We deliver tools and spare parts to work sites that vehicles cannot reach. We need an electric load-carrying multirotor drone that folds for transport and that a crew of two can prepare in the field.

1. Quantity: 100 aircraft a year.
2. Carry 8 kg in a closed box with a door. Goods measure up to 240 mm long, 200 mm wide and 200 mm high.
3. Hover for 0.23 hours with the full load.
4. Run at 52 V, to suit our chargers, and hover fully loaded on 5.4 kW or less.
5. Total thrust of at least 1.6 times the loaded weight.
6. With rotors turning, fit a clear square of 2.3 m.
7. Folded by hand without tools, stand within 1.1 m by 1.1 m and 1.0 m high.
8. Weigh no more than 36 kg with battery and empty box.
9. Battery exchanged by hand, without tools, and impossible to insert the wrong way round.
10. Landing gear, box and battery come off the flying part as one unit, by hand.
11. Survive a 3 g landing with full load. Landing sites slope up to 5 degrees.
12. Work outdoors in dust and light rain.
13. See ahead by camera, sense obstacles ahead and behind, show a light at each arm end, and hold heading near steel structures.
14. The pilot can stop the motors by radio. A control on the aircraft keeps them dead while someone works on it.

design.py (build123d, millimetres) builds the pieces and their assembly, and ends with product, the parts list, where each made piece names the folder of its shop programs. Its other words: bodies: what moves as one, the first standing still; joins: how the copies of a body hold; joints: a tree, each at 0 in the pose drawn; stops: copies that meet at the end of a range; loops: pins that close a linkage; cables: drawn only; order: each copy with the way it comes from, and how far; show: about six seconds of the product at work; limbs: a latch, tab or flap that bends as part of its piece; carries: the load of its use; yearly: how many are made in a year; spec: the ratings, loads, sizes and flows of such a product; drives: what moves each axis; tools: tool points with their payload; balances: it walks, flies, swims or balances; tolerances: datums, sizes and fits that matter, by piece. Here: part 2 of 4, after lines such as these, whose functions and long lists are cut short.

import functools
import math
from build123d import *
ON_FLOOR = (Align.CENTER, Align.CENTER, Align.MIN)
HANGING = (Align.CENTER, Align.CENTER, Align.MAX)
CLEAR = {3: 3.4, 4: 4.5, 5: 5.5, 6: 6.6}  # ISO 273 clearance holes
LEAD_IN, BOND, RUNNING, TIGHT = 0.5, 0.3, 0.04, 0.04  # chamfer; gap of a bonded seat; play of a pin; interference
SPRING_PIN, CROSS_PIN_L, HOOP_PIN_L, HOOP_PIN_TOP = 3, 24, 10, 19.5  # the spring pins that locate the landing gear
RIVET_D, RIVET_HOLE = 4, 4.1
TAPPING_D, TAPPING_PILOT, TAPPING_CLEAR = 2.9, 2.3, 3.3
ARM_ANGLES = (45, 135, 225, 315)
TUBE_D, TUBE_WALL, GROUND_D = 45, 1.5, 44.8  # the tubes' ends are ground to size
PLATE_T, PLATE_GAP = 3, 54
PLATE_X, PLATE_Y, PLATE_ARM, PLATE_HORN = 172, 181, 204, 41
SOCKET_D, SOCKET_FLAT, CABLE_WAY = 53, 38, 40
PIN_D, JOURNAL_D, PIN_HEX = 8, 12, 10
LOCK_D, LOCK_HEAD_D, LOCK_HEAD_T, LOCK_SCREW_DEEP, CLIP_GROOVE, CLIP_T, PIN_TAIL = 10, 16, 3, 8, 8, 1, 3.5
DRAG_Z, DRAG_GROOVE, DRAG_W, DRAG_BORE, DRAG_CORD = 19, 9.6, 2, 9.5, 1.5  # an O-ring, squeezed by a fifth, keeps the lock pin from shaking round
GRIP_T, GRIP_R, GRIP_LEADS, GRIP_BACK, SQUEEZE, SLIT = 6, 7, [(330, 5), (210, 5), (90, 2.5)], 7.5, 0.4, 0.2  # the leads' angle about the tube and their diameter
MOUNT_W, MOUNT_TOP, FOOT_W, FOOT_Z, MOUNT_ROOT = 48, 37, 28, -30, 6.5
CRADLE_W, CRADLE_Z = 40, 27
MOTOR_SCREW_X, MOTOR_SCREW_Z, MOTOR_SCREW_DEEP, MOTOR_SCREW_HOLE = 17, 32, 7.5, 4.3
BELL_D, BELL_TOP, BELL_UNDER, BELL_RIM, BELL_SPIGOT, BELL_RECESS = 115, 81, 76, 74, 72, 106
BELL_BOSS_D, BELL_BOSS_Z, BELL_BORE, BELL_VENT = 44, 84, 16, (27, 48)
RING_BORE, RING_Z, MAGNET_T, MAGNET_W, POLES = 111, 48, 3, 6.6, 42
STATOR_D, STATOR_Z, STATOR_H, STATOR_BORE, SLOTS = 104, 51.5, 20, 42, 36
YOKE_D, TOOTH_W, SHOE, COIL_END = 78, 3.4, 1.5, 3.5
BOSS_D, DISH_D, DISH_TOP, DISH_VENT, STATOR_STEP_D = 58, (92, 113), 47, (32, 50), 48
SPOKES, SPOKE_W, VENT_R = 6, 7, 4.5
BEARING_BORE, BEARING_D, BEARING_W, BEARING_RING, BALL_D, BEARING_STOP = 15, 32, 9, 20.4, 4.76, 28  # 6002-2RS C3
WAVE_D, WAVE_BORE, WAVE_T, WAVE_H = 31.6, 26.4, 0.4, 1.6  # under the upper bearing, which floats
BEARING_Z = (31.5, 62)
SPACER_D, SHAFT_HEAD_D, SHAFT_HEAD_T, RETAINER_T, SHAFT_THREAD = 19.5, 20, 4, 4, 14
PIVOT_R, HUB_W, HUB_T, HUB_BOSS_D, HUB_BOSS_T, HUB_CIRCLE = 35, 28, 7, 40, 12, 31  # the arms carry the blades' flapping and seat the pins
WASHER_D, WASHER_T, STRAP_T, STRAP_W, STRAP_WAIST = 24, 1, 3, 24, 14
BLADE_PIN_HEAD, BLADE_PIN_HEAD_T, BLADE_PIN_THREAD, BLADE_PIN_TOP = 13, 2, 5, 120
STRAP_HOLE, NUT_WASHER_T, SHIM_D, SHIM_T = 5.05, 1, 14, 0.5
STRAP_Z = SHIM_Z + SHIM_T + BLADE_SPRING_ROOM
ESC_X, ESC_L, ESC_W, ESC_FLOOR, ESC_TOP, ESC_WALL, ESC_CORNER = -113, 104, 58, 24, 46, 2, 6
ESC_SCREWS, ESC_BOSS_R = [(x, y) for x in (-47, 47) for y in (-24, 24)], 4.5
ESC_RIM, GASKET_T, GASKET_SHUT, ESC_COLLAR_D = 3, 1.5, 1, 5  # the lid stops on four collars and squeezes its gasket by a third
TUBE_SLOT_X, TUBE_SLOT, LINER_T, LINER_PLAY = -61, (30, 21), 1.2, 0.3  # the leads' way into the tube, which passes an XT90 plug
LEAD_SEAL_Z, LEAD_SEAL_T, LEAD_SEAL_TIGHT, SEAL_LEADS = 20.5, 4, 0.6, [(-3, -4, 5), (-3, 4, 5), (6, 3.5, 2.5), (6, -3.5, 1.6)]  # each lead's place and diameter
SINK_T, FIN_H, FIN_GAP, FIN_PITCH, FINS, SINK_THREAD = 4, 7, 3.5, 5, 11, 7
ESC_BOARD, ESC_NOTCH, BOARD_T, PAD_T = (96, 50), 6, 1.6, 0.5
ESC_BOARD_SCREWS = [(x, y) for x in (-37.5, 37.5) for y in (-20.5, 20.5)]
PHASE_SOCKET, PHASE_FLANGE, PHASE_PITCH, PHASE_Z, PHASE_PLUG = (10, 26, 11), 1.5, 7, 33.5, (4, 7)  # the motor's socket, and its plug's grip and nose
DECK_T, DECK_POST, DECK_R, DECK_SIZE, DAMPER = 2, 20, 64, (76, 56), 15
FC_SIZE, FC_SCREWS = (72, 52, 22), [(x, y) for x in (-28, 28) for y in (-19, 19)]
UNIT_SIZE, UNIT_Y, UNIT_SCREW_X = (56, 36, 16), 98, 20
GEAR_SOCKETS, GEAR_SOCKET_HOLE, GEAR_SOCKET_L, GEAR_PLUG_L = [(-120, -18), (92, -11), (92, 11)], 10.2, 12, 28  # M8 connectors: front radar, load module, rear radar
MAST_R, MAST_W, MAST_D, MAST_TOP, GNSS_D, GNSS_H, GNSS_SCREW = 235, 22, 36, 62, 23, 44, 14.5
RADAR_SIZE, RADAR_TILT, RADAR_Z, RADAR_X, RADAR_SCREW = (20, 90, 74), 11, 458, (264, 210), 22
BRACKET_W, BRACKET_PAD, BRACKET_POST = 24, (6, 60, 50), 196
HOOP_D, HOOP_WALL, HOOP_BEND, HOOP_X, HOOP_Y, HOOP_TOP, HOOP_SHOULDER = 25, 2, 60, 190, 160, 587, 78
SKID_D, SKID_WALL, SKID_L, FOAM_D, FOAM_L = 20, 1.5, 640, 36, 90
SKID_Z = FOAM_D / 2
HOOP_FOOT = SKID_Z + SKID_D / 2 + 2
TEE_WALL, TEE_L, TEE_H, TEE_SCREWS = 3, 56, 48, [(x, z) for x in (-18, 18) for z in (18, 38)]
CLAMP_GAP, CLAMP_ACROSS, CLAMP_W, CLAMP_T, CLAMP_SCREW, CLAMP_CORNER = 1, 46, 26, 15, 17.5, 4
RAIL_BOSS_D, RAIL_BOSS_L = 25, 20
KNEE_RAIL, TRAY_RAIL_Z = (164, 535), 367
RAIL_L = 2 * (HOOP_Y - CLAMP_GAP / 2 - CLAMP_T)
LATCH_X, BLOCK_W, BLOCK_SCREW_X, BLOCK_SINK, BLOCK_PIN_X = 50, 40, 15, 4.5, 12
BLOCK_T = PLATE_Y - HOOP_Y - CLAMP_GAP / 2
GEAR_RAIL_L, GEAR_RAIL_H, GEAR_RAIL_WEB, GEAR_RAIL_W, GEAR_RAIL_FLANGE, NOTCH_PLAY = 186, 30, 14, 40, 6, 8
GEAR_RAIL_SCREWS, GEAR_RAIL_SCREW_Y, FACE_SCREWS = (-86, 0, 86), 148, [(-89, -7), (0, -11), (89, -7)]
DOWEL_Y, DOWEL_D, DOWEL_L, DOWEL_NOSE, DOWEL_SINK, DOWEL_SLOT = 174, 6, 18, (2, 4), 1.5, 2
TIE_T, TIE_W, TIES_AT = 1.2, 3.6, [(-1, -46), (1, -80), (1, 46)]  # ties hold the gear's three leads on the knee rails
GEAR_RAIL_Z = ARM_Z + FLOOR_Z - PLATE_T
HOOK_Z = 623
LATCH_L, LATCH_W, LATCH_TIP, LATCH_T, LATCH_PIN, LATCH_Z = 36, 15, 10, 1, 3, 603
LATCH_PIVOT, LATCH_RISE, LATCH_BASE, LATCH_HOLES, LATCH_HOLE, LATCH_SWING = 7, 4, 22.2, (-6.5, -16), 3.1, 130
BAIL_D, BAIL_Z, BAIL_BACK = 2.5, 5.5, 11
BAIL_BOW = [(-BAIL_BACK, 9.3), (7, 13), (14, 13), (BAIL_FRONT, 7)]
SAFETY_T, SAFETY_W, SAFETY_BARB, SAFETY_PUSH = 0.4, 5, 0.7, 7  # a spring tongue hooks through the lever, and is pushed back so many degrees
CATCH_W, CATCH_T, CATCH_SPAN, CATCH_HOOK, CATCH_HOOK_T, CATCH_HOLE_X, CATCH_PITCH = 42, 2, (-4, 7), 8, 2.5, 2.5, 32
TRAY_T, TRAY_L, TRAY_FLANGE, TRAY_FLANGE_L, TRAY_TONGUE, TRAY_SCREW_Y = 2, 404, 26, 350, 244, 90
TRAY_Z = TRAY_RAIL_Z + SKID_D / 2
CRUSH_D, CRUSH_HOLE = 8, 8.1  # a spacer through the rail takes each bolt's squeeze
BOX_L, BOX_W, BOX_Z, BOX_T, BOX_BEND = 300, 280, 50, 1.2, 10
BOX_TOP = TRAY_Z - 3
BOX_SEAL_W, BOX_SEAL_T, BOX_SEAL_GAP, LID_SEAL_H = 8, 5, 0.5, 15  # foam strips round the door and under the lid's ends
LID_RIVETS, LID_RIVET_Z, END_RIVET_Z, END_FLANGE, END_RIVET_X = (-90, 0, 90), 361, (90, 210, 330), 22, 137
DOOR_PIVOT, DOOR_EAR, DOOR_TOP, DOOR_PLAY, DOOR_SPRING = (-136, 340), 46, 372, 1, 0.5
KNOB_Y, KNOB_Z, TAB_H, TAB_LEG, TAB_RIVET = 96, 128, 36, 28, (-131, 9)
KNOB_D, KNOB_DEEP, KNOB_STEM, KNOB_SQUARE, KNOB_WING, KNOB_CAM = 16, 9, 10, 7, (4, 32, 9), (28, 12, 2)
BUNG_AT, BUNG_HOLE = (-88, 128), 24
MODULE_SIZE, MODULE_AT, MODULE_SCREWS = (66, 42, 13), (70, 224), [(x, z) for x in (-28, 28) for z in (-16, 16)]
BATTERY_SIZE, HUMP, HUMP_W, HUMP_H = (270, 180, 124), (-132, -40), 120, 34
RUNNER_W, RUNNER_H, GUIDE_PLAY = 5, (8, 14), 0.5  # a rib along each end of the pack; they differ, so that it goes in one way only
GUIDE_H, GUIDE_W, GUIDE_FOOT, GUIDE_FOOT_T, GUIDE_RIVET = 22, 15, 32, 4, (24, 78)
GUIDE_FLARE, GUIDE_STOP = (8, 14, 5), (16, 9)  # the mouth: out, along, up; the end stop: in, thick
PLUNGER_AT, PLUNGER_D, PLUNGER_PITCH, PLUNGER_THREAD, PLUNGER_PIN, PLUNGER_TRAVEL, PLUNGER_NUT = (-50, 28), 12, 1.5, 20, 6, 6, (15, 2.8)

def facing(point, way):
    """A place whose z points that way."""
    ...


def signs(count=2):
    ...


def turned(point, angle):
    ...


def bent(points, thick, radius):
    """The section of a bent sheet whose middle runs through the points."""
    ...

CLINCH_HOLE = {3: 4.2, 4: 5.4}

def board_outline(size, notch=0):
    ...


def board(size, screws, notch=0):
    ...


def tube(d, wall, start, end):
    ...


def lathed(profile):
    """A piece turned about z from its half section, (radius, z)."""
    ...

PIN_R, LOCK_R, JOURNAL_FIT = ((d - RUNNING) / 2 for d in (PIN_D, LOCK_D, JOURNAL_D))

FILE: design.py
def make_lead_seal():
    """It shuts the case's way into the tube round the leads, and is slit to each of them."""
    long, wide = (size - 2 * (LINER_PLAY + LINER_T - LEAD_SEAL_TIGHT) for size in TUBE_SLOT)
    with BuildPart() as seal:
        with BuildSketch():
            SlotOverall(long, wide)
            for x, y, d in SEAL_LEADS:
                with Locations((x, y)):
                    Circle(d / 2, mode=Mode.SUBTRACT)
                    Rectangle(SLIT, wide, align=(Align.CENTER, Align.MIN if y > 0 else Align.MAX), mode=Mode.SUBTRACT)
        extrude(amount=LEAD_SEAL_T)
    return seal.part


FIN_X = [(k - (FINS - 1) / 2) * FIN_PITCH for k in range(FINS)]
SINK_LAND = 10


def make_heat_sink():
    with BuildPart() as sink:
        with BuildSketch():
            RectangleRounded(ESC_L, ESC_W, ESC_CORNER)
        extrude(amount=SINK_T + FIN_H)
        with Locations(*[(x, 0, SINK_T) for x in FIN_X]):
            Box(FIN_GAP, ESC_W, FIN_H, align=ON_FLOOR, mode=Mode.SUBTRACT)
        with Locations(*[(side * ESC_L / 2, 0, SINK_T) for side in signs(1)]):
            Box(2 * SINK_LAND, ESC_W, FIN_H, align=ON_FLOOR, mode=Mode.SUBTRACT)
        with Locations(*ESC_SCREWS):
            Hole(TAPPING_CLEAR / 2)
        with Locations(*ESC_BOARD_SCREWS):
            Cylinder(3 / 2, SINK_THREAD + 2, align=ON_FLOOR, mode=Mode.SUBTRACT)
    return sink.part


def make_thermal_pad():
    with BuildPart() as pad:
        with BuildSketch():
            add(board_outline(ESC_BOARD, ESC_NOTCH))
            with Locations(*ESC_BOARD_SCREWS):
                Circle(CLEAR[3] / 2, mode=Mode.SUBTRACT)
        extrude(amount=PAD_T)
    return pad.part


def make_controller_board():
    return board(ESC_BOARD, ESC_BOARD_SCREWS, ESC_NOTCH)


# ---- Motor and hub

def vents(inner, outer, turn=0):
    """The windows between the spokes of a wheel."""
    with BuildSketch() as windows:
        Circle(outer)
        Circle(inner, mode=Mode.SUBTRACT)
        with PolarLocations(outer, SPOKES, start_angle=turn):
            Rectangle(2 * outer, SPOKE_W, mode=Mode.SUBTRACT)
        fillet(windows.vertices(), VENT_R)
    return windows.sketch


BASE_TOP = BEARING_Z[1] + BEARING_W
SEAT_R, STATOR_R = (BEARING_D + 0.02) / 2, (STATOR_BORE - 0.05) / 2  # seats G6 for 6002 bearings: the lower is bonded and takes the lift, the upper floats
BASE_OUTSIDE = [(BOSS_D / 2 - LEAD_IN, CRADLE_Z), (BOSS_D / 2, CRADLE_Z + LEAD_IN), (BOSS_D / 2, MOUNT_TOP + 0.5), (DISH_D[0] / 2, MOUNT_TOP + 0.5), (DISH_D[1] / 2, DISH_TOP - 1), (DISH_D[1] / 2, DISH_TOP),
                (STATOR_STEP_D / 2, DISH_TOP), (STATOR_STEP_D / 2, STATOR_Z), (STATOR_R, STATOR_Z), (STATOR_R, BASE_TOP - LEAD_IN), (STATOR_R - LEAD_IN, BASE_TOP)]
BASE_INSIDE = [(SEAT_R + LEAD_IN, BASE_TOP), (SEAT_R, BASE_TOP - LEAD_IN), (SEAT_R, BEARING_Z[1] - WAVE_H), (BEARING_STOP / 2, BEARING_Z[1] - WAVE_H),
               (BEARING_STOP / 2, BEARING_Z[0] + BEARING_W), (SEAT_R, BEARING_Z[0] + BEARING_W), (SEAT_R, CRADLE_Z + LEAD_IN), (SEAT_R + LEAD_IN, CRADLE_Z)]
MOTOR_SCREWS = [(a * MOTOR_SCREW_X, b) for a, b in signs()]


def make_motor_base():
    with BuildPart() as base:
        add(lathed(BASE_OUTSIDE + BASE_INSIDE))
        with Locations(*[(0, side * (CRADLE_W / 2 + 10), MOUNT_TOP + 0.5) for side in signs(1)]):
            Box(BOSS_D, 20, MOUNT_TOP, align=HANGING, mode=Mode.SUBTRACT)
        with BuildSketch():
            add(vents(*DISH_VENT, 30))
        extrude(amount=BASE_TOP, mode=Mode.SUBTRACT)
        with Locations(*[facing((x, side * CRADLE_W / 2, MOTOR_SCREW_Z), (0, side, 0)) for x, side in MOTOR_SCREWS]):
            Hole(4 / 2, MOTOR_SCREW_DEEP + 2)
    return base.part


SPIGOT_R = (RING_BORE - 0.05) / 2
BELL_OUTSIDE = [(SPIGOT_R - 0.3, BELL_SPIGOT), (SPIGOT_R, BELL_SPIGOT + 0.3), (SPIGOT_R, BELL_RIM), (BELL_D / 2, BELL_RIM), (BELL_D / 2, BELL_TOP - 1.5), (BELL_D / 2 - 1.5, BELL_TOP),
                (BELL_BOSS_D / 2, BELL_TOP), (BELL_BOSS_D / 2, BELL_BOSS_Z)]
BELL_INSIDE = [(BELL_BORE / 2 + LEAD_IN, BELL_BOSS_Z), (BELL_BORE / 2, BELL_BOSS_Z - LEAD_IN), (BELL_BORE / 2, BELL_UNDER), (BELL_RECESS / 2, BELL_UNDER), (BELL_RECESS / 2, BELL_SPIGOT)]
HUB_SCREWS = [turned((HUB_CIRCLE / 2, 0), angle)[:2] for angle in ARM_ANGLES]


def make_motor_bell():
    with BuildPart() as bell:
        add(lathed(BELL_OUTSIDE + BELL_INSIDE))
        with BuildSketch():
            add(vents(*BELL_VENT))
        extrude(amount=BELL_BOSS_Z, mode=Mode.SUBTRACT)
        with Locations(*[(x, y, BELL_BOSS_Z) for x, y in HUB_SCREWS]):
            Hole(4 / 2)
    return bell.part


SHAFT_END, JOURNAL_R, SHAFT_HEAD_R = BEARING_Z[0] + 0.5, (BEARING_BORE + 0.01) / 2, (SHAFT_HEAD_D - RUNNING) / 2  # journals k5
SHAFT = [(0, SHAFT_END), (JOURNAL_R - LEAD_IN, SHAFT_END), (JOURNAL_R, SHAFT_END + LEAD_IN), (JOURNAL_R, BELL_UNDER), ((BELL_BORE + TIGHT) / 2, BELL_UNDER + 1), ((BELL_BORE + TIGHT) / 2, BELL_BOSS_Z),
         (SHAFT_HEAD_R, BELL_BOSS_Z), (SHAFT_HEAD_R, BELL_BOSS_Z + SHAFT_HEAD_T - LEAD_IN), (SHAFT_HEAD_R - LEAD_IN, BELL_BOSS_Z + SHAFT_HEAD_T), (0, BELL_BOSS_Z + SHAFT_HEAD_T)]


def make_motor_shaft():
    """Pressed into the bell; its head takes the lift and centres the hub."""
    with BuildPart() as shaft:
        add(lathed(SHAFT))
        with Locations(facing((0, 0, SHAFT_END), (0, 0, -1))):
            Hole(6 / 2, SHAFT_THREAD + 3)
    return shaft.part


def ring(outside, bore, height):
    with BuildPart() as piece:
        Cylinder(outside / 2, height, align=ON_FLOOR)
        Hole(bore / 2)
    return piece.part


BEARING_SPACER_L, BELL_SPACER_L, SPACER_BORE = BEARING_Z[1] - BEARING_Z[0] - BEARING_W, BELL_UNDER - BASE_TOP, BEARING_BORE + 0.2
RETAINER_SINK = 13.5  # ISO 10642 M6


def make_bearing_spacer():
    return ring(SPACER_D, SPACER_BORE, BEARING_SPACER_L)


def make_bell_spacer():
    return ring(SPACER_D, SPACER_BORE, BELL_SPACER_L)


def make_shaft_retainer():
    with BuildPart() as retainer:
        Cylinder(SPACER_D / 2, RETAINER_T, align=HANGING)
        CounterSinkHole(CLEAR[6] / 2, RETAINER_SINK / 2, counter_sink_angle=90)
    return retainer.part


def hub_outline():
    with BuildSketch() as outline:
        SlotCenterToCenter(2 * PIVOT_R, HUB_W)
        Circle(HUB_BOSS_D / 2)
        fillet(outline.vertices().filter_by(lambda v: 1 < abs(v.Y) and abs(v.X) < PIVOT_R - 1), 8)
    return outline.sketch


def make_propeller_hub():
    with BuildPart() as hub:
        with BuildSketch():
            add(hub_outline())
        extrude(amount=HUB_T)
        Cylinder(HUB_BOSS_D / 2, HUB_BOSS_T, align=ON_FLOOR)
        Hole(SHAFT_HEAD_D / 2)
        with Locations(*HUB_SCREWS):
            Hole(CLEAR[4] / 2)
        with Locations((-PIVOT_R, 0), (PIVOT_R, 0)):
            Hole(PIN_D / 2)
    return hub.part


def strap_blank():
    with BuildPart() as blank:
        with BuildSketch() as outline:
            Rectangle(2 * PIVOT_R, STRAP_WAIST)
            with Locations((-PIVOT_R, 0), (PIVOT_R, 0)):
                Circle(STRAP_W / 2)
            fillet(outline.vertices().filter_by(lambda v: abs(v.Y) > 1), 15)
        extrude(amount=STRAP_T)
    return blank.part


def make_hub_strap():
    with BuildPart() as strap:
        add(strap_blank())
        with Locations((-PIVOT_R, 0), (PIVOT_R, 0)):
            Hole(STRAP_HOLE / 2)
    return strap.part


STUD_R, BLADE_PIN_FOOT = BLADE_PIN_THREAD / 2, BELL_BOSS_Z - BLADE_PIN_HEAD_T
PIN_SEAT_R, PIN_SEAT_TOP = (PIN_D + TIGHT) / 2, BELL_BOSS_Z + HUB_T  # the seat's lead-in lies within the lower washer
BLADE_PIN_SEAT = [(PIN_SEAT_R, BELL_BOSS_Z), (PIN_SEAT_R, PIN_SEAT_TOP), (PIN_R, PIN_SEAT_TOP + WASHER_T)]
BLADE_PIN = [(0, BLADE_PIN_FOOT), (BLADE_PIN_HEAD / 2, BLADE_PIN_FOOT), (BLADE_PIN_HEAD / 2, BELL_BOSS_Z), *BLADE_PIN_SEAT, (PIN_R, STRAP_Z - 0.2), (PIN_R - 0.2, STRAP_Z),
             (STUD_R, STRAP_Z), (STUD_R, BLADE_PIN_TOP - 0.6), (STUD_R - 0.6, BLADE_PIN_TOP), (0, BLADE_PIN_TOP)]


def make_blade_pin():
    """Pressed into the hub. The nut clamps the strap on its shoulder, and a disc spring under the strap sets the blade's friction."""
    return lathed(BLADE_PIN)


# ---- Landing gear

HOOP = [(-HOOP_X, HOOP_FOOT), (-HOOP_X, HOOP_TOP - HOOP_SHOULDER), (HOOP_SHOULDER - HOOP_X, HOOP_TOP), (HOOP_X - HOOP_SHOULDER, HOOP_TOP), (HOOP_X, HOOP_TOP - HOOP_SHOULDER), (HOOP_X, HOOP_FOOT)]


HOOP_HOLE = SPRING_PIN + 0.1
HOOP_PINS = [(a * LATCH_X + BLOCK_PIN_X, HOOP_TOP, -1) for a in signs(1)] + [(a * x, z, 1) for x, z in (KNEE_RAIL, (HOOP_X, TRAY_RAIL_Z)) for a in signs(1)]  # x, z and the wall's side


def make_hoop():
    """A hole under each clamp takes the pin that locates it."""
    with BuildPart() as hoop:
        with BuildLine(Plane.XZ):
            FilletPolyline(*HOOP, radius=HOOP_BEND)
        with BuildSketch(Plane.XY.offset(HOOP_FOOT)):
            with Locations((-HOOP_X, 0)):
                Circle(HOOP_D / 2)
                Circle(HOOP_D / 2 - HOOP_WALL, mode=Mode.SUBTRACT)
        sweep()
        with Locations(*[facing((x, 0, z), (0, side, 0)) for x, z, side in HOOP_PINS]):
            Cylinder(HOOP_HOLE / 2, HOOP_D, align=ON_FLOOR, mode=Mode.SUBTRACT)
    return hoop.part


def make_skid():
    with BuildPart() as skid:
        add(tube(SKID_D, SKID_WALL, -SKID_L / 2, SKID_L / 2))
        with Locations(*[facing((side * HOOP_X, 0, 0), (0, 1, 0)) for side in signs(1)]):
            Hole(CLEAR[4] / 2)
    return skid.part


def make_skid_sleeve():
    return tube(FOAM_D, (FOAM_D - SKID_D) / 2, -FOAM_L / 2, FOAM_L / 2)


RAIL_PIN_X = (RAIL_L - RAIL_BOSS_L) / 2


def make_knee_rail():
    with BuildPart() as rail:
        add(tube(SKID_D, SKID_WALL, -RAIL_L / 2, RAIL_L / 2))
        with Locations((-RAIL_PIN_X, 0), (RAIL_PIN_X, 0)):
            Hole(SPRING_PIN / 2)
    return rail.part


def make_tray_rail():
    with BuildPart() as rail:
        add(make_knee_rail())
        with Locations((-TRAY_SCREW_Y, 0), (TRAY_SCREW_Y, 0)):
            Hole(CRUSH_HOLE / 2)
    return rail.part


TEE_EAR_T, TEE_BOLT_SEAT = 4.5, 12


def make_tee_half():
    """One of the two shells that clamp a leg and are bolted through its skid; the skid lies along x, the leg along y."""
    with BuildPart() as shell:
        with BuildSketch(Plane.YZ):
            Circle(SKID_D / 2 + TEE_WALL)
        extrude(amount=TEE_L / 2, both=True)
        with BuildSketch(Plane.XZ):
            Circle(HOOP_D / 2 + TEE_WALL)
        extrude(amount=-TEE_H)
        with BuildSketch():
            with Locations(*TEE_SCREWS[1::2]):
                Circle(5.5)
            with Locations(*[(x, z - 5) for x, z in TEE_SCREWS[::2]]):
                SlotCenterToCenter(10, 11, rotation=90)
        extrude(amount=CLAMP_GAP / 2 + TEE_EAR_T)
        split(bisect_by=Plane.XY.offset(CLAMP_GAP / 2))
        with BuildSketch(Plane.YZ):
            Circle(SKID_D / 2)
        extrude(amount=TEE_L, both=True, mode=Mode.SUBTRACT)
        with BuildSketch(Plane.XZ.offset(SKID_Z - HOOP_FOOT)):
            Circle(HOOP_D / 2)
        extrude(amount=-TEE_H, mode=Mode.SUBTRACT)
        for spot, places in ((8.6, [(x, z, CLAMP_GAP / 2 + TEE_EAR_T) for x, z in TEE_SCREWS]), (13, [(0, 0, TEE_BOLT_SEAT)])):
            with Locations(*places):
                Cylinder(spot / 2, HOOP_D, align=ON_FLOOR, mode=Mode.SUBTRACT)
                Hole(CLEAR[4] / 2)
    return shell.part


def saddle(width, thick):
    """Half of a clamp on the hoop: the tube lies along x, the screws along z."""
    with BuildPart() as half:
        with BuildSketch(Plane.XY.offset(CLAMP_GAP / 2)):
            RectangleRounded(width, CLAMP_ACROSS, CLAMP_CORNER)
        extrude(amount=thick)
        with BuildSketch(Plane.YZ):
            Circle(HOOP_D / 2)
        extrude(amount=width, both=True, mode=Mode.SUBTRACT)
    return half.part


CLAMP_SCREWS = [(0, side * CLAMP_SCREW) for side in signs(1)]
BLOCK_SCREWS = [(a * BLOCK_SCREW_X, b * CLAMP_SCREW) for b, a in signs()]
CLAMP_BACK = CLAMP_GAP / 2 + CLAMP_T


def make_rail_cap():
    with BuildPart() as cap:
        add(saddle(CLAMP_W, CLAMP_T))
        with Locations(*[(x, y, CLAMP_BACK) for x, y in CLAMP_SCREWS]):
            CounterBoreHole(CLEAR[4] / 2, 4, BLOCK_SINK)
    return cap.part


def make_rail_end():
    with BuildPart() as end:
        add(saddle(CLAMP_W, CLAMP_T))
        with Locations((0, 0, CLAMP_BACK)):
            Cylinder(RAIL_BOSS_D / 2, RAIL_BOSS_L, align=ON_FLOOR)
        with Locations((0, 0, CLAMP_BACK + RAIL_BOSS_L)):
            CounterSinkHole((SKID_D + BOND) / 2, (SKID_D + BOND) / 2 + LEAD_IN, RAIL_BOSS_L, 90)
        with Locations(*CLAMP_SCREWS):
            Hole(4 / 2)
        with Locations(Location(), facing((0, 0, CLAMP_BACK + RAIL_BOSS_L / 2), (1, 0, 0))):  # pins into the hoop and through the rail
            Hole(SPRING_PIN / 2)
    return end.part


LATCH_SCREW_Y = [LATCH_Z + x - HOOP_TOP for x in LATCH_HOLES]


def make_latch_block():
    """The outer half of a clamp on the hoop's top; y is up."""
    with BuildPart() as block:
        add(saddle(BLOCK_W, BLOCK_T))
        with Locations(*[(x, y, CLAMP_GAP / 2 + BLOCK_T) for x, y in BLOCK_SCREWS]):
            CounterBoreHole(CLEAR[4] / 2, 7.5 / 2, BLOCK_SINK)
        with Locations(*[(0, y) for y in LATCH_SCREW_Y]):
            Hole(3 / 2)
        with Locations((BLOCK_PIN_X, 0)):
            Hole(SPRING_PIN / 2)
        with Locations(facing((0, CLAMP_ACROSS / 2, DOWEL_Y - HOOP_Y), (0, 1, 0))):
            Hole(DOWEL_D / 2, DOWEL_L / 2)
    return block.part


def make_latch_cap():
    with BuildPart() as cap:
        add(saddle(BLOCK_W, CLAMP_T))
        with Locations(*BLOCK_SCREWS):
            Hole(4 / 2)
    return cap.part


NOTCH_Z = HOOP_TOP + CLAMP_ACROSS / 2 - GEAR_RAIL_Z
CATCH_HOLES = [(a * LATCH_X + b * CATCH_PITCH / 2, HOOK_Z + CATCH_HOLE_X - GEAR_RAIL_Z) for a, b in signs()] + FACE_SCREWS
CATCH_SCREW_DEEP, DOWEL_HOLE, DOWEL_DEEP = 7, DOWEL_D + 0.2, 10


def dowel_seat(slot, grow=0):
    with BuildSketch() as seat:
        if slot:
            SlotCenterToCenter(slot, DOWEL_HOLE + 2 * grow, rotation=90)
        else:
            Circle(DOWEL_HOLE / 2 + grow)
    return seat.sketch


def gear_rail(dowel_x, slot):
    """An angle under the bottom plate's edge, on the +y side; it sits on the latch blocks. Only the front blocks have dowels, so the body fits one way round."""
    with BuildPart() as rail:
        for wide, high in ((GEAR_RAIL_W, GEAR_RAIL_FLANGE), (GEAR_RAIL_WEB, GEAR_RAIL_H)):
            with Locations((0, PLATE_Y - wide / 2, 0)):
                Box(GEAR_RAIL_L, wide, high, align=HANGING)
        with Locations(*[(side * LATCH_X, PLATE_Y, NOTCH_Z) for side in signs(1)]):
            Box(BLOCK_W + NOTCH_PLAY, 2 * GEAR_RAIL_W, GEAR_RAIL_H, align=HANGING, mode=Mode.SUBTRACT)
        mouth = Plane((dowel_x, DOWEL_Y, NOTCH_Z))
        extrude(mouth * dowel_seat(slot), amount=DOWEL_DEEP, mode=Mode.SUBTRACT)
        extrude(mouth * dowel_seat(slot, DOWEL_SINK), amount=DOWEL_SINK, taper=45, mode=Mode.SUBTRACT)
        with Locations(*[(x, GEAR_RAIL_SCREW_Y) for x in GEAR_RAIL_SCREWS]):
            Hole(4 / 2)
        with Locations(*[facing((x, PLATE_Y, z), (0, 1, 0)) for x, z in CATCH_HOLES]):
            Hole(3 / 2, CATCH_SCREW_DEEP + 1.5)
    return rail.part


def make_gear_rail():
    return gear_rail(LATCH_X, 0)


def make_slotted_gear_rail():
    return gear_rail(-LATCH_X, DOWEL_SLOT)


# ---- Tray and box

def channel(half, floor, rim):
    return [(-half, rim), (-half, floor), (half, floor), (half, rim)]


TRAY_LINE = channel((BOX_W + TRAY_T) / 2, TRAY_T / 2, -TRAY_FLANGE)
GUIDE_X = BATTERY_SIZE[0] / 2 + GUIDE_PLAY
TRAY_BOLTS = [(a * HOOP_X, b * TRAY_SCREW_Y) for a, b in signs()]
GUIDE_RIVETS = [(a * (GUIDE_X + GUIDE_RIVET[0]), b * GUIDE_RIVET[1]) for a in signs(1) for b in (-1, 0, 1)]


def make_tray():
    """The battery's floor and the box's lid; z = 0 is its underside."""
    with BuildPart() as tray:
        with BuildSketch(Plane.YZ):
            add(bent(TRAY_LINE, TRAY_T, TRAY_T))
        extrude(amount=TRAY_FLANGE_L / 2, both=True)
        with BuildSketch():
            RectangleRounded(TRAY_L, TRAY_TONGUE, 10)
        extrude(amount=TRAY_T)
        with BuildSketch():
            for d, places in ((CLEAR[4], TRAY_BOLTS), (RIVET_HOLE, GUIDE_RIVETS)):
                with Locations(*places):
                    Circle(d / 2)
        extrude(amount=TRAY_T, mode=Mode.SUBTRACT)
        with Locations(*[facing((x, 0, LID_RIVET_Z - TRAY_Z), (0, 1, 0)) for x in LID_RIVETS]):
            Hole(RIVET_HOLE / 2)
    return tray.part


def battery_guide(side, runner):
    """A groove for one of the pack's runners, flared where the pack enters from -y, and closed by a stop at the far end."""
    (flare, mouth, lift), (reach, thick), end = GUIDE_FLARE, GUIDE_STOP, BATTERY_SIZE[1] / 2
    on_side = lambda *points: [(side * (GUIDE_X + x), z) for x, z in points]
    section = lambda out, up: on_side((-reach, -1), (RUNNER_W + out, -1), (RUNNER_W + out, runner + GUIDE_PLAY + up), (out, runner + GUIDE_PLAY + up), (out, GUIDE_H + 1), (-reach, GUIDE_H + 1))
    with BuildPart() as guide:
        with BuildSketch(Plane.XZ.offset(end + mouth)):
            Polygon(*on_side((0, 0), (GUIDE_FOOT, 0), (GUIDE_FOOT, GUIDE_FOOT_T), (GUIDE_W, GUIDE_FOOT_T), (GUIDE_W, GUIDE_H), (0, GUIDE_H)), align=None)
        extrude(amount=2 * end + mouth + thick, dir=(0, 1, 0))
        for y, out, up in ((-end - mouth, flare, lift), (-end, 0, 0), (end, 0, 0)):
            with BuildSketch(Plane.XZ.offset(-y)):
                Polygon(*section(out, up), align=None)
        loft(ruled=True, mode=Mode.SUBTRACT)
        with Locations((side * GUIDE_X, end + thick / 2, 0)):
            Box(2 * reach - 2, thick, GUIDE_H, align=ON_FLOOR)
        with Locations(*GUIDE_RIVETS):
            Hole(RIVET_HOLE / 2)
    return guide.part


def make_battery_guide():
    return battery_guide(-1, RUNNER_H[0])


PLUNGER = facing((GUIDE_X + PLUNGER_THREAD, *PLUNGER_AT), (1, 0, 0))


def make_locking_guide():
    """The rear guide, with the boss of the plunger that locks the pack at its stop."""
    with BuildPart() as guide:
        add(battery_guide(1, RUNNER_H[1]))
        with Locations(PLUNGER):
            Cylinder(PLUNGER_D, PLUNGER_THREAD, align=HANGING)
            Hole(PLUNGER_D / 2 + 0.1, PLUNGER_THREAD)
        with BuildSketch(Plane(PLUNGER).offset(-PLUNGER_THREAD)):  # a trap for its nut
            RegularPolygon(PLUNGER_NUT[0] / 2 + 0.15, 6, major_radius=False)
        extrude(amount=PLUNGER_NUT[1] + 1, mode=Mode.SUBTRACT)
    return guide.part


BOX_RIVETS = [(x, LID_RIVET_Z) for x in LID_RIVETS] + [(END_RIVET_X, z) for z in END_RIVET_Z] + [(TAB_RIVET[0], KNOB_Z + side * TAB_RIVET[1]) for side in signs(1)]
MODULE_HOLES = [(MODULE_AT[0] + x, MODULE_AT[1] + z) for x, z in MODULE_SCREWS]
INSIDE_Y = BOX_W / 2 - BOX_T
BOX_LINE = channel((BOX_W - BOX_T) / 2, BOX_Z + BOX_T / 2, BOX_TOP)
END_LINE, DOOR_LINE = ([(x, y) for y, x in channel(half - BOX_T / 2, -BOX_T / 2, -flange)] for half, flange in ((INSIDE_Y, END_FLANGE), (INSIDE_Y - DOOR_PLAY, DOOR_EAR - 4)))
TAB_LINE = [(TAB_LEG, TRAY_T / 2), (TRAY_T / 2, TRAY_T / 2), (TRAY_T / 2, TAB_LEG)]

def make_box():
    with BuildPart() as box:
        with BuildSketch(Plane.YZ):
            add(bent(BOX_LINE, BOX_T, BOX_BEND))
        extrude(amount=BOX_L / 2, both=True)
        with BuildSketch(Plane.XZ):
            with Locations(*BOX_RIVETS, DOOR_PIVOT):
                Circle(RIVET_HOLE / 2)
            with Locations(BUNG_AT):
                Circle(BUNG_HOLE / 2)
        extrude(amount=BOX_W, both=True, mode=Mode.SUBTRACT)
        with BuildSketch(Plane.XZ):
            with Locations(*MODULE_HOLES):
                Circle(CLINCH_HOLE[3] / 2)
        extrude(amount=BOX_W, mode=Mode.SUBTRACT)
    return box.part


def end_panel(line, top, flange_from):
    """An end of the box: its outside is x = 0, its flanges point to -x, and a tongue fills the box's round corners."""
    with BuildPart() as panel:
        with BuildSketch(Plane.XY.offset(flange_from)):
            add(bent(line, BOX_T, BOX_T))
        extrude(amount=top - flange_from)
        with BuildSketch(Plane.YZ) as sheet:
            with Locations((0, BOX_Z + BOX_T + 1)):
                Rectangle(2 * line[-1][1] - 3 * BOX_T, flange_from - BOX_Z, align=(Align.CENTER, Align.MIN))
            fillet(sheet.vertices().group_by(Axis.Y)[0], BOX_BEND - 2)
        extrude(amount=-BOX_T)
    return panel.part


def make_box_end():
    """Once it is riveted, a bead of sealant fills the gap between its tongue and the box."""
    with BuildPart() as panel:
        add(end_panel(END_LINE, BOX_TOP, BOX_Z + 2 * BOX_BEND))
        with Locations(*[facing((END_RIVET_X - BOX_L / 2, 0, z), (0, 1, 0)) for z in END_RIVET_Z]):
            Hole(RIVET_HOLE / 2)
    return panel.part


def make_box_door():
    """It hangs on two screws through its ears and swings out and up; spring washers on them hold it where it is left."""
    with BuildPart() as door:
        add(end_panel(DOOR_LINE, DOOR_TOP, DOOR_TOP - DOOR_EAR))
        with Locations(facing((-BOX_L / 2 - DOOR_PIVOT[0], 0, DOOR_PIVOT[1]), (0, 1, 0))):
            Hole(4.3 / 2)
        with Locations(*[facing((0, side * KNOB_Y, KNOB_Z), (1, 0, 0)) for side in signs(1)]):
            Hole((KNOB_D + 0.2) / 2)
    return door.part


def make_door_tab():
    """An angle inside the box: one leg lies along x on the wall, the other along y behind the door, where a latch's cam takes it."""
    with BuildPart() as tab:
        with BuildSketch():
            add(bent(TAB_LINE, TRAY_T, TRAY_T))
        extrude(amount=TAB_H / 2, both=True)
        with Locations(*[facing((TAB_RIVET[0] + BOX_L / 2 - BOX_T, 0, side * TAB_RIVET[1]), (0, 1, 0)) for side in signs(1)]):
            Hole(RIVET_HOLE / 2)
    return tab.part


def make_door_seal():
    """Stuck inside the door, it fills the gap to the box's floor and walls below the tabs. The box's seals are drawn squeezed."""
    half, floor = INSIDE_Y - BOX_SEAL_W / 2, BOX_Z + BOX_T + BOX_SEAL_W / 2
    with BuildPart() as seal:
        with BuildSketch(Plane.YZ):
            add(bent(channel(half, floor, KNOB_Z - TAB_H / 2 - BOX_SEAL_GAP), BOX_SEAL_W, BOX_BEND - BOX_SEAL_W))
        extrude(amount=BOX_SEAL_T / 2, both=True)
    return seal.part


def make_door_side_seal():
    """Above a tab it fills the gap at the door's edge, and then the play beside the door's ear."""
    edge, ear = INSIDE_Y - BOX_SEAL_W, INSIDE_Y - DOOR_PLAY
    low, step = KNOB_Z + TAB_H / 2 + BOX_SEAL_GAP, DOOR_TOP - DOOR_EAR - BOX_SEAL_GAP
    with BuildPart() as seal:
        with BuildSketch(Plane.YZ):
            Polygon((edge, low), (INSIDE_Y, low), (INSIDE_Y, DOOR_TOP), (ear, DOOR_TOP), (ear, step), (edge, step), align=None)
        extrude(amount=BOX_SEAL_T / 2, both=True)
    return seal.part


def make_lid_seal():
    """Stuck under the tray, it lies against the outside of the door or the end panel; z = 0 is the tray's underside."""
    with BuildPart() as seal:
        with BuildSketch(Plane.YZ) as section:
            Rectangle(BOX_W, LID_SEAL_H, align=(Align.CENTER, Align.MAX))
            chamfer(section.vertices().group_by(Axis.Y)[-1], TRAY_T)
        extrude(amount=BOX_SEAL_T / 2, both=True)
    return seal.part


# ---- Brackets

PINCH_L, PINCH_T, PINCH_GAP = 12, 7.5, 1.5


def collar(d, width):
    """A slit collar about y, its ears up along z; a tapping screw from +x draws it shut."""
    with BuildPart() as clamp:
        with BuildSketch(Plane.XZ):
            Circle(d / 2 + 4)
            Rectangle(2 * PINCH_T + PINCH_GAP, d / 2 + PINCH_L, align=(Align.CENTER, Align.MIN))
            Circle(d / 2, mode=Mode.SUBTRACT)
            Rectangle(PINCH_GAP, d, align=(Align.CENTER, Align.MIN), mode=Mode.SUBTRACT)
            Rectangle(PINCH_GAP, d / 2 + PINCH_L, align=(Align.CENTER, Align.MIN), mode=Mode.SUBTRACT)
        extrude(amount=width / 2, both=True)
        for side, hole in ((1, TAPPING_CLEAR), (-1, TAPPING_PILOT)):
            with Locations(facing((0, 0, d / 2 + PINCH_L - 4), (side, 0, 0))):
                Cylinder(hole / 2, PINCH_L, align=ON_FLOOR, mode=Mode.SUBTRACT)
    return clamp.part


def pinch_screw(d):
    return facing((PINCH_T + PINCH_GAP / 2, 0, d / 2 + PINCH_L - 4), (1, 0, 0))


MAST_COLLAR = Rot(180, 0, 90)


def make_antenna_mast():
    with BuildPart() as mast:
        with Locations((0, 0, TUBE_D / 2 + 1)):
            Cone(MAST_W / 2 - 1, MAST_D / 2, 14, align=ON_FLOOR)
        with Locations((0, 0, MAST_TOP)):
            Cylinder(MAST_D / 2, MAST_TOP - TUBE_D / 2 - 15, align=HANGING)
        with Locations(MAST_COLLAR):
            add(collar(TUBE_D, MAST_W))
        with Locations((0, 0, MAST_TOP)):
            Hole(8, MAST_TOP - TUBE_D / 2 - 7)
        with Locations(facing((0, 0, TUBE_D / 2 + 13), (-1, 0, 0))):  # the coaxial lead's way out
            Cylinder(4.5, MAST_D, align=ON_FLOOR, mode=Mode.SUBTRACT)
        with Locations((0, -GNSS_SCREW, MAST_TOP), (0, GNSS_SCREW, MAST_TOP)):
            Hole(TAPPING_PILOT / 2, 9)
    return mast.part


def radar_seat(x):
    """The back of a radar x out from the middle, about the knee rail; it looks along its own x."""
    return Pos(x - KNEE_RAIL[0], 0, RADAR_Z - KNEE_RAIL[1]) * Rot(0, -RADAR_TILT, 0)


BRACKET_COLLAR = Rot(0, 45, 0) * Rot(0, 0, 180)


def radar_bracket(x):
    """It hangs from the knee rail, down behind the leg and out to the radar."""
    post, out, z = BRACKET_POST - KNEE_RAIL[0], x - KNEE_RAIL[0] - BRACKET_PAD[0] / 2, RADAR_Z - KNEE_RAIL[1]
    with BuildPart() as bracket:
        with BuildSketch(Plane.XZ):
            add(bent([(8.5, -8.5), (post, -post), (post, z - 20)], 10, 10))
            with Locations(((post + out) / 2, z - 4)):
                Rectangle(out - post, 34)
            if out - post > 40:
                with Locations(((post + out) / 2, z - 25)):
                    Rectangle(out - post + 4, 24)
                with Locations(*[(post + (out - post) * k / 4 + (2 - k) * 0.8, z) for k in (1, 3)]):
                    Rectangle((out - post) / 2 - 8, 20, mode=Mode.SUBTRACT)
        extrude(amount=BRACKET_W / 2, both=True)
        split(bisect_by=Plane(radar_seat(x).position, z_dir=Vector(1, 0, 0).rotate(Axis.Y, -RADAR_TILT)).offset(-1), keep=Keep.BOTTOM)
        with Locations(BRACKET_COLLAR):
            add(collar(SKID_D, BRACKET_W))
        with Locations(radar_seat(x)):
            Box(*BRACKET_PAD, align=(Align.MAX, Align.CENTER, Align.CENTER))
        with Locations(*[radar_seat(x) * facing((0, side * RADAR_SCREW, 0), (1, 0, 0)) for side in signs(1)]):
            Hole(CLEAR[4] / 2, BRACKET_PAD[0])
    return bracket.part


def make_front_radar_bracket():
    return radar_bracket(RADAR_X[0])


def make_rear_radar_bracket():
    return radar_bracket(RADAR_X[1])


# ---- Bought parts

def screw(d, length, head):
    """head: "cap" (ISO 4762), "button" (ISO 7380) or "sunk" (ISO 10642)."""
    key = {"cap": {3: 2.5, 4: 3, 5: 4}, "button": {3: 2, 4: 2.5}, "sunk": {3: 2, 6: 4}}[head][d]
    top = {"cap": d, "button": 0.55 * d, "sunk": 0}[head]
    with BuildPart() as bolt:
        with BuildSketch(Plane.XZ):
            with BuildLine():
                shank = [(0, top), (0, -length), (0.38 * d, -length), (d / 2, 0.12 * d - length)]
                if head == "cap":
                    r = {3: 5.5, 4: 7, 5: 8.5}[d] / 2
                    Polyline(*shank, (d / 2, 0), (r, 0), (r, 0.9 * d), (0.9 * r, d), close=True)
                elif head == "sunk":
                    Polyline(*shank, (d / 2, -0.62 * d), (1.12 * d, 0), close=True)
                else:
                    Polyline((0.39 * d, top), *shank, (d / 2, 0), (0.95 * d, 0), (0.95 * d, 0.08 * d))
                    RadiusArc((0.39 * d, top), (0.95 * d, 0.08 * d), d)
            make_face()
        revolve(axis=Axis.Z)
        with BuildSketch(Plane.XY.offset(top)):
            RegularPolygon(key / 2, 6, major_radius=False)
        extrude(amount=-0.4 * d, mode=Mode.SUBTRACT)
    return bolt.part


def make_tapping_screw(length=13):
    r = TAPPING_D / 2
    with BuildPart() as bolt:
        add(lathed([(0, -length), (0.3, -length), (r, 2.3 - length), (r, 0), (2.75, 0), (2.75, 1.4), (1.8, 2.4), (0, 2.4)]))
        with Locations((0, 0, 2.4)):
            Box(3, 0.7, 2.4, mode=Mode.SUBTRACT)
            Box(0.7, 3, 2.4, mode=Mode.SUBTRACT)
    return bolt.part


def hexagon(flats, height, bore):
    with BuildPart() as piece:
        with BuildSketch():
            RegularPolygon(flats / 2, 6, major_radius=False)
            Circle(bore / 2, mode=Mode.SUBTRACT)
        extrude(amount=height)
    return piece.part


def lock_nut(d):
    flats, body, height = {4: (7, 3.2, 5), 5: (8, 4.7, 6.2)}[d]
    with BuildPart() as nut:
        add(hexagon(flats, body, d))
        add(ring(flats - 0.5, d, height))
    return nut.part


def clinch_nut(d):
    outside, high = {3: (6.3, 1.5), 4: (7.9, 2)}[d]
    return lathed([(d / 2, -0.9), (CLINCH_HOLE[d] / 2, -0.9), (CLINCH_HOLE[d] / 2, 0), (outside / 2, 0), (outside / 2, high), (d / 2, high)])


def disc_spring(outside, bore, thick, cone, shut=0):
    """DIN 2093, standing on its rim and pressed by so much."""
    return lathed([(outside / 2, 0), (outside / 2, thick), (bore / 2, thick + cone - shut), (bore / 2, cone - shut)])


def make_wave_washer():
    """At its working height."""
    wave, turns = (WAVE_H - WAVE_T) / 2, [math.radians(10 * k) for k in range(36)]
    edges = [Edge.make_spline([(d / 2 * math.cos(a), d / 2 * math.sin(a), wave + wave * math.cos(3 * a)) for a in turns], periodic=True) for d in (WAVE_BORE, WAVE_D)]
    with BuildPart() as washer:
        extrude(Face.make_surface_from_curves(*edges), amount=WAVE_T, dir=(0, 0, 1))
    return washer.part


def spring_pin(length):
    r = SPRING_PIN / 2
    with BuildPart() as pin:
        add(lathed([(r - 0.6, 0), (r - 0.3, 0), (r, -0.6), (r, 0.6 - length), (r - 0.3, -length), (r - 0.6, -length)]))
        Box(0.36, SPRING_PIN, length, align=(Align.CENTER, Align.MAX, Align.MAX), mode=Mode.SUBTRACT)
    return pin.part


def bearing_ring(outer):
    with BuildPart() as race:
        add(ring(BEARING_D, BEARING_RING + 0.2, BEARING_W) if outer else ring(BEARING_RING, BEARING_BORE, BEARING_W))
        with Locations((0, 0, BEARING_W / 2)):
            Torus((BEARING_D + BEARING_BORE) / 4, BALL_D / 2 + 0.03 * outer, mode=Mode.SUBTRACT if outer else Mode.ADD)
    return race.part


def make_drag_ring():
    with BuildPart() as o_ring:
        Torus((DRAG_BORE + DRAG_CORD) / 2, DRAG_CORD / 2)
    return o_ring.part


def blind_rivet(grip):
    r = RIVET_D / 2
    return lathed([(0, 0.6), (1.2, 0.6), (1.2, 1.7), (3, 1.3), (4.2, 0.6), (4.2, 0), (r, 0), (r, -grip), (2.9, -grip - 0.8), (2.9, -grip - 2), (2.1, -grip - 4), (0, -grip - 4)])


def make_insert():
    return lathed([(2, 0), (2.5, 0), (2.5, -6), (2, -6)])


def make_dowel():
    r, (tip, nose) = (DOWEL_D - 0.03) / 2, DOWEL_NOSE  # e7, bonded in its reamed hole
    return lathed([(0, 0), (r - 0.6, 0), (r, 0.6), (r, DOWEL_L - nose), (tip / 2, DOWEL_L), (0, DOWEL_L)])


def make_e_clip():
    with BuildPart() as clip:
        add(ring(2 * CLIP_GROOVE, CLIP_GROOVE, CLIP_T))
        Box(10, 7, 2, align=(Align.MIN, Align.CENTER, Align.MIN), mode=Mode.SUBTRACT)
    return clip.part


def grommet(hole, leads, panel=PLATE_T, rim=2):
    lip, neck = 0.58 * hole, (hole + SQUEEZE) / 2
    with BuildPart() as bush:
        add(lathed([(0, -rim), (lip, -rim), (lip, 0), (neck, 0), (neck, panel), (lip, panel), (lip, panel + rim), (0, panel + rim)]))
        for x, y, d in leads:
            with Locations((x, y)):
                Hole(d / 2)
    return bush.part


def make_skid_plug():
    r, shank = SKID_D / 2, (SKID_D + SQUEEZE) / 2 - SKID_WALL
    return lathed([(0, 3), (r - 2, 3), (r, 1.5), (r, 0), (shank, 0), (shank, -11), (shank - 1, -12), (r - 4, -12), (r - 4, 0), (0, 0)])


def make_cable_grip():
    with BuildPart() as insert:
        with BuildSketch(Plane.YZ):
            Circle((CABLE_WAY + SQUEEZE) / 2)
            for angle, d in GRIP_LEADS:
                with PolarLocations(GRIP_R, 1, start_angle=angle):
                    Circle(d / 2, mode=Mode.SUBTRACT)
                    Rectangle(CABLE_WAY, SLIT, align=(Align.MIN, Align.CENTER), mode=Mode.SUBTRACT)
        extrude(amount=GRIP_T)
    return insert.part


def make_knob_housing():
    """Of a quarter-turn latch; the door's outside is z = 0."""
    r = KNOB_STEM / 2 + 0.05
    return lathed([(r, -KNOB_DEEP), (KNOB_D / 2, -KNOB_DEEP), (KNOB_D / 2, 0), (10, 0), (10, 1.2), (9, 2), (r, 2)])


def make_door_knob():
    with BuildPart() as knob:
        add(lathed([(0, -KNOB_DEEP - 0.1), (KNOB_STEM / 2, -KNOB_DEEP - 0.1), (KNOB_STEM / 2, 2.05), (8, 2.05), (8, 3.5), (0, 3.5)]))
        with Locations((0, 0, 2.5)):
            Box(*KNOB_WING[:2], KNOB_WING[2] - 2.5, align=ON_FLOOR)
        fillet(knob.edges().group_by(Axis.Z)[-1].filter_by(Axis.X), 2)
        with Locations((0, 0, -KNOB_DEEP - 0.1)):
            Box(KNOB_SQUARE, KNOB_SQUARE, KNOB_CAM[2] - 0.1, align=HANGING)
        with Locations(facing((0, 0, -KNOB_DEEP - KNOB_CAM[2]), (0, 0, -1))):
            Hole(4 / 2, 10)
    return knob.part


def make_knob_cam():
    """Cranked forward to the back of the door's tab."""
    (long, wide, thick), back, face = KNOB_CAM, -KNOB_DEEP - 0.1, -BOX_T - TRAY_T
    with BuildPart() as cam:
        with BuildSketch(Plane.XZ):
            add(bent([(-wide / 2, back - thick / 2), (wide, back - thick / 2), (wide + 5, face - thick / 2), (long, face - thick / 2)], thick, 1))
        extrude(amount=wide / 2, both=True)
        fillet(cam.edges().group_by(Axis.X)[-1].filter_by(Axis.Z), 4)
        Box(KNOB_SQUARE + 0.1, KNOB_SQUARE + 0.1, 4 * KNOB_DEEP, mode=Mode.SUBTRACT)
    return cam.part


def make_plunger_body():
    with BuildPart() as body:
        add(hexagon(14, 7, PLUNGER_PIN + 0.06))
        add(lathed([(PLUNGER_PIN / 2 + 0.03, 0), (PLUNGER_D / 2, 0), (PLUNGER_D / 2, 0.9 - PLUNGER_THREAD), (PLUNGER_D / 2 - 0.9, -PLUNGER_THREAD), (PLUNGER_PIN / 2 + 0.03, -PLUNGER_THREAD)]))
    return body.part


def make_plunger_knob():
    r, tip = PLUNGER_PIN / 2, -PLUNGER_THREAD - PLUNGER_TRAVEL
    with BuildPart() as knob:
        add(lathed([(0, tip), (r - 0.5, tip), (r, tip + 0.5), (r, 7.3), (7.7, 7.3), (7.7, 16), (12.5, 21), (12.5, 31.3), (0, 31.3)]))
        fillet(knob.edges().group_by(Axis.Z)[-1], 6)
    return knob.part


def make_gear_socket():
    """M8, IEC 61076-2-104; its flange seats on z = 0."""
    return lathed([(0, -GEAR_SOCKET_L), (5, -GEAR_SOCKET_L), (5, 0), (6.5, 0), (6.5, 2.6), (6.1, 3), (4, 3), (4, -4), (0, -4)])


def make_gear_plug():
    return lathed([(0, -3.5), (4, -3.5), (4, 3), (5, 3), (5, 10), (4.5, 10.5), (4.5, GEAR_PLUG_L - 8), (2.5, GEAR_PLUG_L), (0, GEAR_PLUG_L)])


TIE_LEAD = SKID_D / 2 + 1.6


def make_cable_tie():
    with BuildPart() as tie:
        for grow, mode in ((TIE_T, Mode.ADD), (0, Mode.SUBTRACT)):
            with BuildSketch():
                Circle(SKID_D / 2 + grow)
                lean = math.acos((SKID_D / 2 - 1.6) / TIE_LEAD)
                touch = [(x + (r + grow) * math.cos(lean), (r + grow) * math.sin(lean)) for x, r in ((0, SKID_D / 2), (TIE_LEAD, 1.6))]
                Polygon(*touch[::-1], *[(x, -y) for x, y in touch], align=None)
                with Locations((TIE_LEAD, 0)):
                    Circle(1.6 + grow)
            extrude(amount=TIE_W / 2, both=True, mode=mode)
        with Locations((-SKID_D / 2 - 0.3, 0, 0)):
            Box(4.6, 6.4, 6.2, align=(Align.MAX, Align.CENTER, Align.CENTER))
    return tie.part


def phase_key():
    with BuildSketch() as key:
        Rectangle(PHASE_SOCKET[1] - 4, PHASE_SOCKET[2] - 4)
        chamfer(key.vertices().group_by(Axis.X)[0], 2)
    return key.sketch


def make_motor_socket():
    """Its neck fills the case's notch to the rim, between two flanges; the wall's outside is x = 0."""
    (long, wide, high), rim = PHASE_SOCKET, ESC_TOP - GASKET_SHUT - PHASE_Z
    with BuildPart() as socket:
        for start, end, across, low, top in ((PHASE_FLANGE - long, -ESC_RIM - 0.1, wide + 4, -high / 2, high / 2), (-ESC_RIM - 0.1, 0.1, wide, -high / 2, rim), (0.1, PHASE_FLANGE, wide + 4, -high / 2 - 1, rim)):
            with Locations((start, 0, low)):
                Box(end - start, across, top - low, align=(Align.MIN, Align.CENTER, Align.MIN))
        extrude(Plane.YZ.offset(PHASE_FLANGE) * phase_key(), amount=-PHASE_PLUG[1] - 0.5, mode=Mode.SUBTRACT)
    return socket.part


def make_motor_plug():
    with BuildPart() as plug:
        with BuildSketch(Plane.YZ):
            RectangleRounded(PHASE_SOCKET[1] + 8, PHASE_SOCKET[2] - 2, 2)
        extrude(amount=PHASE_PLUG[0])
        extrude(Plane.YZ * phase_key(), amount=-PHASE_PLUG[1])
    return plug.part


def make_damper():
    with BuildPart() as damper:
        add(lathed([(0, -6), (2, -6), (2, 0), (DAMPER / 2, 0), (DAMPER / 2, 2), (DAMPER / 2 - 3.5, DAMPER / 2 - 1), (DAMPER / 2 - 3.5, DAMPER / 2 + 1), (DAMPER / 2, DAMPER - 2), (DAMPER / 2, DAMPER), (0, DAMPER)]))
        with Locations((0, 0, DAMPER)):
            Hole(2, 6)
    return damper.part


def make_stator():
    """The lamination stack: a spoked yoke and 36 shoed teeth."""
    with BuildPart() as stack:
        with BuildSketch():
            Circle(STATOR_D / 2)
            Circle(STATOR_D / 2 - SHOE, mode=Mode.SUBTRACT)
            with PolarLocations(STATOR_D / 2, SLOTS, start_angle=180 / SLOTS):
                Rectangle(4 * SHOE, 2, mode=Mode.SUBTRACT)
            with PolarLocations(YOKE_D / 2 - 1, SLOTS):
                Rectangle((STATOR_D - YOKE_D) / 2, TOOTH_W, align=(Align.MIN, Align.CENTER))
            Circle(YOKE_D / 2)
            Circle(STATOR_BORE / 2, mode=Mode.SUBTRACT)
            add(vents(STATOR_STEP_D / 2 + 1, YOKE_D / 2 - 3.5), mode=Mode.SUBTRACT)
        extrude(amount=STATOR_H)
    return stack.part


def make_windings():
    """A coil on each tooth, and the ring of their links below."""
    start, end = YOKE_D / 2 + 0.3, STATOR_D / 2 - SHOE - 0.3
    with BuildPart() as coil:
        with BuildSketch(Plane.YZ.offset(start)):
            with Locations((0, STATOR_H / 2)):
                SlotOverall(STATOR_H + 2 * COIL_END - 1, TOOTH_W + 3.2, rotation=90)
                Rectangle(TOOTH_W, STATOR_H, mode=Mode.SUBTRACT)
        extrude(amount=end - start)
    with BuildPart() as windings:
        with Locations((0, 0, -COIL_END)):
            add(ring(2 * start + 14, 2 * start + 2, 1.5))
        with PolarLocations(0, SLOTS):
            add(coil.part)
    return windings.part


def make_magnet_ring():
    with BuildPart() as rotor:
        add(ring(BELL_D, RING_BORE, BELL_RIM - RING_Z))
        with BuildSketch(Plane.XY.offset(STATOR_Z - RING_Z)):
            with PolarLocations(RING_BORE / 2 - MAGNET_T, POLES):
                Rectangle(MAGNET_T + 0.5, MAGNET_W, align=(Align.MIN, Align.CENTER))
        extrude(amount=STATOR_H)
    return rotor.part


LATCH_TOP = LATCH_PIVOT + LATCH_RISE


def make_latch_base():
    wide, ear = LATCH_W - 2 * LATCH_T - 0.3, LATCH_RISE - LATCH_T - 0.3
    with BuildPart() as base:
        with BuildSketch():
            Polygon((ear, wide / 2), (-ear, wide / 2), (-LATCH_BASE, SAFETY_W / 2 + 1), (-LATCH_BASE, -SAFETY_W / 2 - 1), (-ear, -wide / 2), (ear, -wide / 2), align=None)
        extrude(amount=LATCH_T)
        with BuildSketch(Plane.XZ):
            with Locations((0, LATCH_PIVOT)):
                Circle(ear)
            with Locations((0, LATCH_PIVOT / 2)):
                Rectangle(2 * ear, LATCH_PIVOT)
        extrude(amount=wide / 2, both=True)
        with Locations((0, 0, LATCH_T)):
            Box(3 * ear, wide - 2 * LATCH_T, 20, align=ON_FLOOR, mode=Mode.SUBTRACT)
        with Locations(*[(x, 0, LATCH_T) for x in LATCH_HOLES]):
            Hole(LATCH_HOLE / 2)
        with Locations(Location((0, 0, LATCH_PIVOT), (90, 0, 0))):
            Cylinder(LATCH_PIN / 2, LATCH_W + 1.4)
        with Locations(*[Location((0, side * (LATCH_W / 2 + 0.4), LATCH_PIVOT), (90, 0, 0)) for side in signs(1)]):
            Cylinder(LATCH_PIN * 0.8, 0.6)
    return base.part


def make_safety_catch():
    """A spring tongue on the latch's base, which hooks through the shut lever."""
    face = SAFETY_T - LATCH_BASE
    with BuildPart() as catch:
        with BuildSketch(Plane.XZ):
            Polygon((-LATCH_BASE, LATCH_T), (face, LATCH_T), (face, LATCH_TOP + 0.1), (face + 0.1 + SAFETY_BARB, LATCH_TOP + 0.1), (face, LATCH_TOP + 2.5), (-LATCH_BASE, LATCH_TOP + 2.5), align=None)
        extrude(amount=SAFETY_W / 2, both=True)
    return catch.part


def make_latch_lever():
    """A channel that tapers to a round finger tip."""
    tip = LATCH_TIP / 2 - LATCH_L
    with BuildPart() as lever:
        with BuildSketch(Plane.XZ):
            for at, r in (((0, LATCH_PIVOT), LATCH_RISE), ((-BAIL_BACK, BAIL_Z), BAIL_D / 2 + LATCH_T), ((LATCH_T - LATCH_L, LATCH_TOP - LATCH_T), LATCH_T)):
                with Locations(at):
                    Circle(r)
            make_hull()
        extrude(amount=LATCH_W / 2, both=True)
        for inset, high, mode in ((0, LATCH_TOP + 1, Mode.INTERSECT), (LATCH_T, LATCH_TOP - LATCH_T, Mode.SUBTRACT)):
            with BuildSketch():
                with BuildLine():
                    half, end = LATCH_W / 2 - inset, LATCH_TIP / 2 - inset
                    Polyline((tip, end), (-LATCH_L / 2, half), (LATCH_W, half), (LATCH_W, -half), (-LATCH_L / 2, -half), (tip, -end))
                    ThreePointArc((tip, -end), (tip - end, 0), (tip, end))
                make_face()
            extrude(amount=high, mode=mode)
        with Locations((10, 0, LATCH_TOP)):
            Box(20, LATCH_W - 2 * LATCH_T, 4 * LATCH_T, mode=Mode.SUBTRACT)
        with Locations((SAFETY_T + 0.1 - LATCH_BASE, 0, LATCH_TOP)):
            Box(4, SAFETY_W + 1, 4 * LATCH_T, align=(Align.MAX, Align.CENTER, Align.CENTER), mode=Mode.SUBTRACT)
        for x, z, d in ((0, LATCH_PIVOT, LATCH_PIN), (-BAIL_BACK, BAIL_Z, BAIL_D)):
            with Locations(Location((x, 0, z), (90, 0, 0))):
                Cylinder(d / 2 + 0.05, 2 * LATCH_W, mode=Mode.SUBTRACT)
    return lever.part


def make_latch_bail():
    """Spring wire; its bowed legs straighten a little under the draw."""
    (back, outside), inside = BAIL_BOW[0], LATCH_W / 2 - LATCH_T
    start = Vector(back, outside) - (Vector(BAIL_BOW[1]) - Vector(BAIL_BOW[0])).normalized() * (BAIL_D / 2 + 0.2)
    leg = [tuple(start)[:2], *BAIL_BOW[1:]]
    with BuildPart() as bail:
        with BuildLine(Plane.XY.offset(BAIL_Z)):
            path = FilletPolyline(*leg, *[(x, -y) for x, y in leg[::-1]], radius=2 * BAIL_D)
        with BuildSketch(Plane(path @ 0, z_dir=path % 0)):
            Circle(BAIL_D / 2)
        sweep(path=path)
        with Locations(*[Location((back, side * (inside + outside) / 2, BAIL_Z), (90, 0, 0)) for side in signs(1)]):
            Cylinder(BAIL_D / 2 - 0.05, outside - inside)
    return bail.part


def make_catch_plate():
    """The bail bears on x = 0."""
    (low, high), lip = CATCH_SPAN, BAIL_Z + BAIL_D / 2 + 0.3
    with BuildPart() as plate:
        with BuildSketch():
            with Locations(((low + high) / 2, 0)):
                RectangleRounded(high - low, CATCH_W, 3)
        extrude(amount=CATCH_T)
        with BuildSketch(Plane.XZ) as hook:
            Polygon((-CATCH_HOOK_T - 1, 1), (0, 1), (0, lip), (BAIL_D, lip), (BAIL_D, lip + CATCH_T), (-CATCH_HOOK_T, lip + CATCH_T), align=None)
            fillet(hook.vertices().group_by(Axis.Y)[-1].sort_by(Axis.X)[0], CATCH_HOOK_T)
        extrude(amount=CATCH_HOOK / 2, both=True)
        with Locations(*[(CATCH_HOLE_X, side * CATCH_PITCH / 2, CATCH_T) for side in signs(1)]):
            CounterSinkHole(CLEAR[3] / 2, 1.12 * 3, counter_sink_angle=90)
    return plate.part


def housing(size, screws, d, deep):
    """A rounded case with tapped holes in its underside."""
    with BuildPart() as case:
        with BuildSketch():
            RectangleRounded(*size[:2], 4)
        extrude(amount=size[2])
        chamfer(case.edges().group_by(Axis.Z)[-1], 1.5)
        with Locations(*screws):
            Cylinder(d / 2, deep, align=ON_FLOOR, mode=Mode.SUBTRACT)
    return case.part


UNIT_HOLES = [(side * UNIT_SCREW_X, 0) for side in signs(1)]
RADAR_HOLES = [(0, side * RADAR_SCREW) for side in signs(1)]
RADAR_CASE = Rot(0, 90, 0)


def make_flight_controller():
    return housing(FC_SIZE, FC_SCREWS, 3, 7)


def make_radio():
    return housing(UNIT_SIZE, UNIT_HOLES, 3, 7)


def make_satellite_receiver():
    return housing(UNIT_SIZE, UNIT_HOLES, 3, 7)


def make_radar():
    with BuildPart() as radar:
        add(housing(RADAR_SIZE[::-1], RADAR_HOLES, 4, 8))
        with Locations(facing((RADAR_SIZE[2] / 2, 0, RADAR_SIZE[0] / 2), (1, 0, 0))):
            Cylinder(5, 9, align=ON_FLOOR)
    return radar.part


def make_load_module():
    with BuildPart() as module:
        add(housing(MODULE_SIZE, MODULE_SCREWS, CLEAR[3], MODULE_SIZE[2]))
        with Locations(*[(x, -7, MODULE_SIZE[2]) for x in (-18, -11, -4, 3)]):  # lamps
            Box(2.5, 9, 1)
        with Locations(facing((MODULE_SIZE[0] / 2, 8, MODULE_SIZE[2] / 2), (1, 0, 0))):
            Cylinder(3, 10, align=ON_FLOOR)
    return module.part
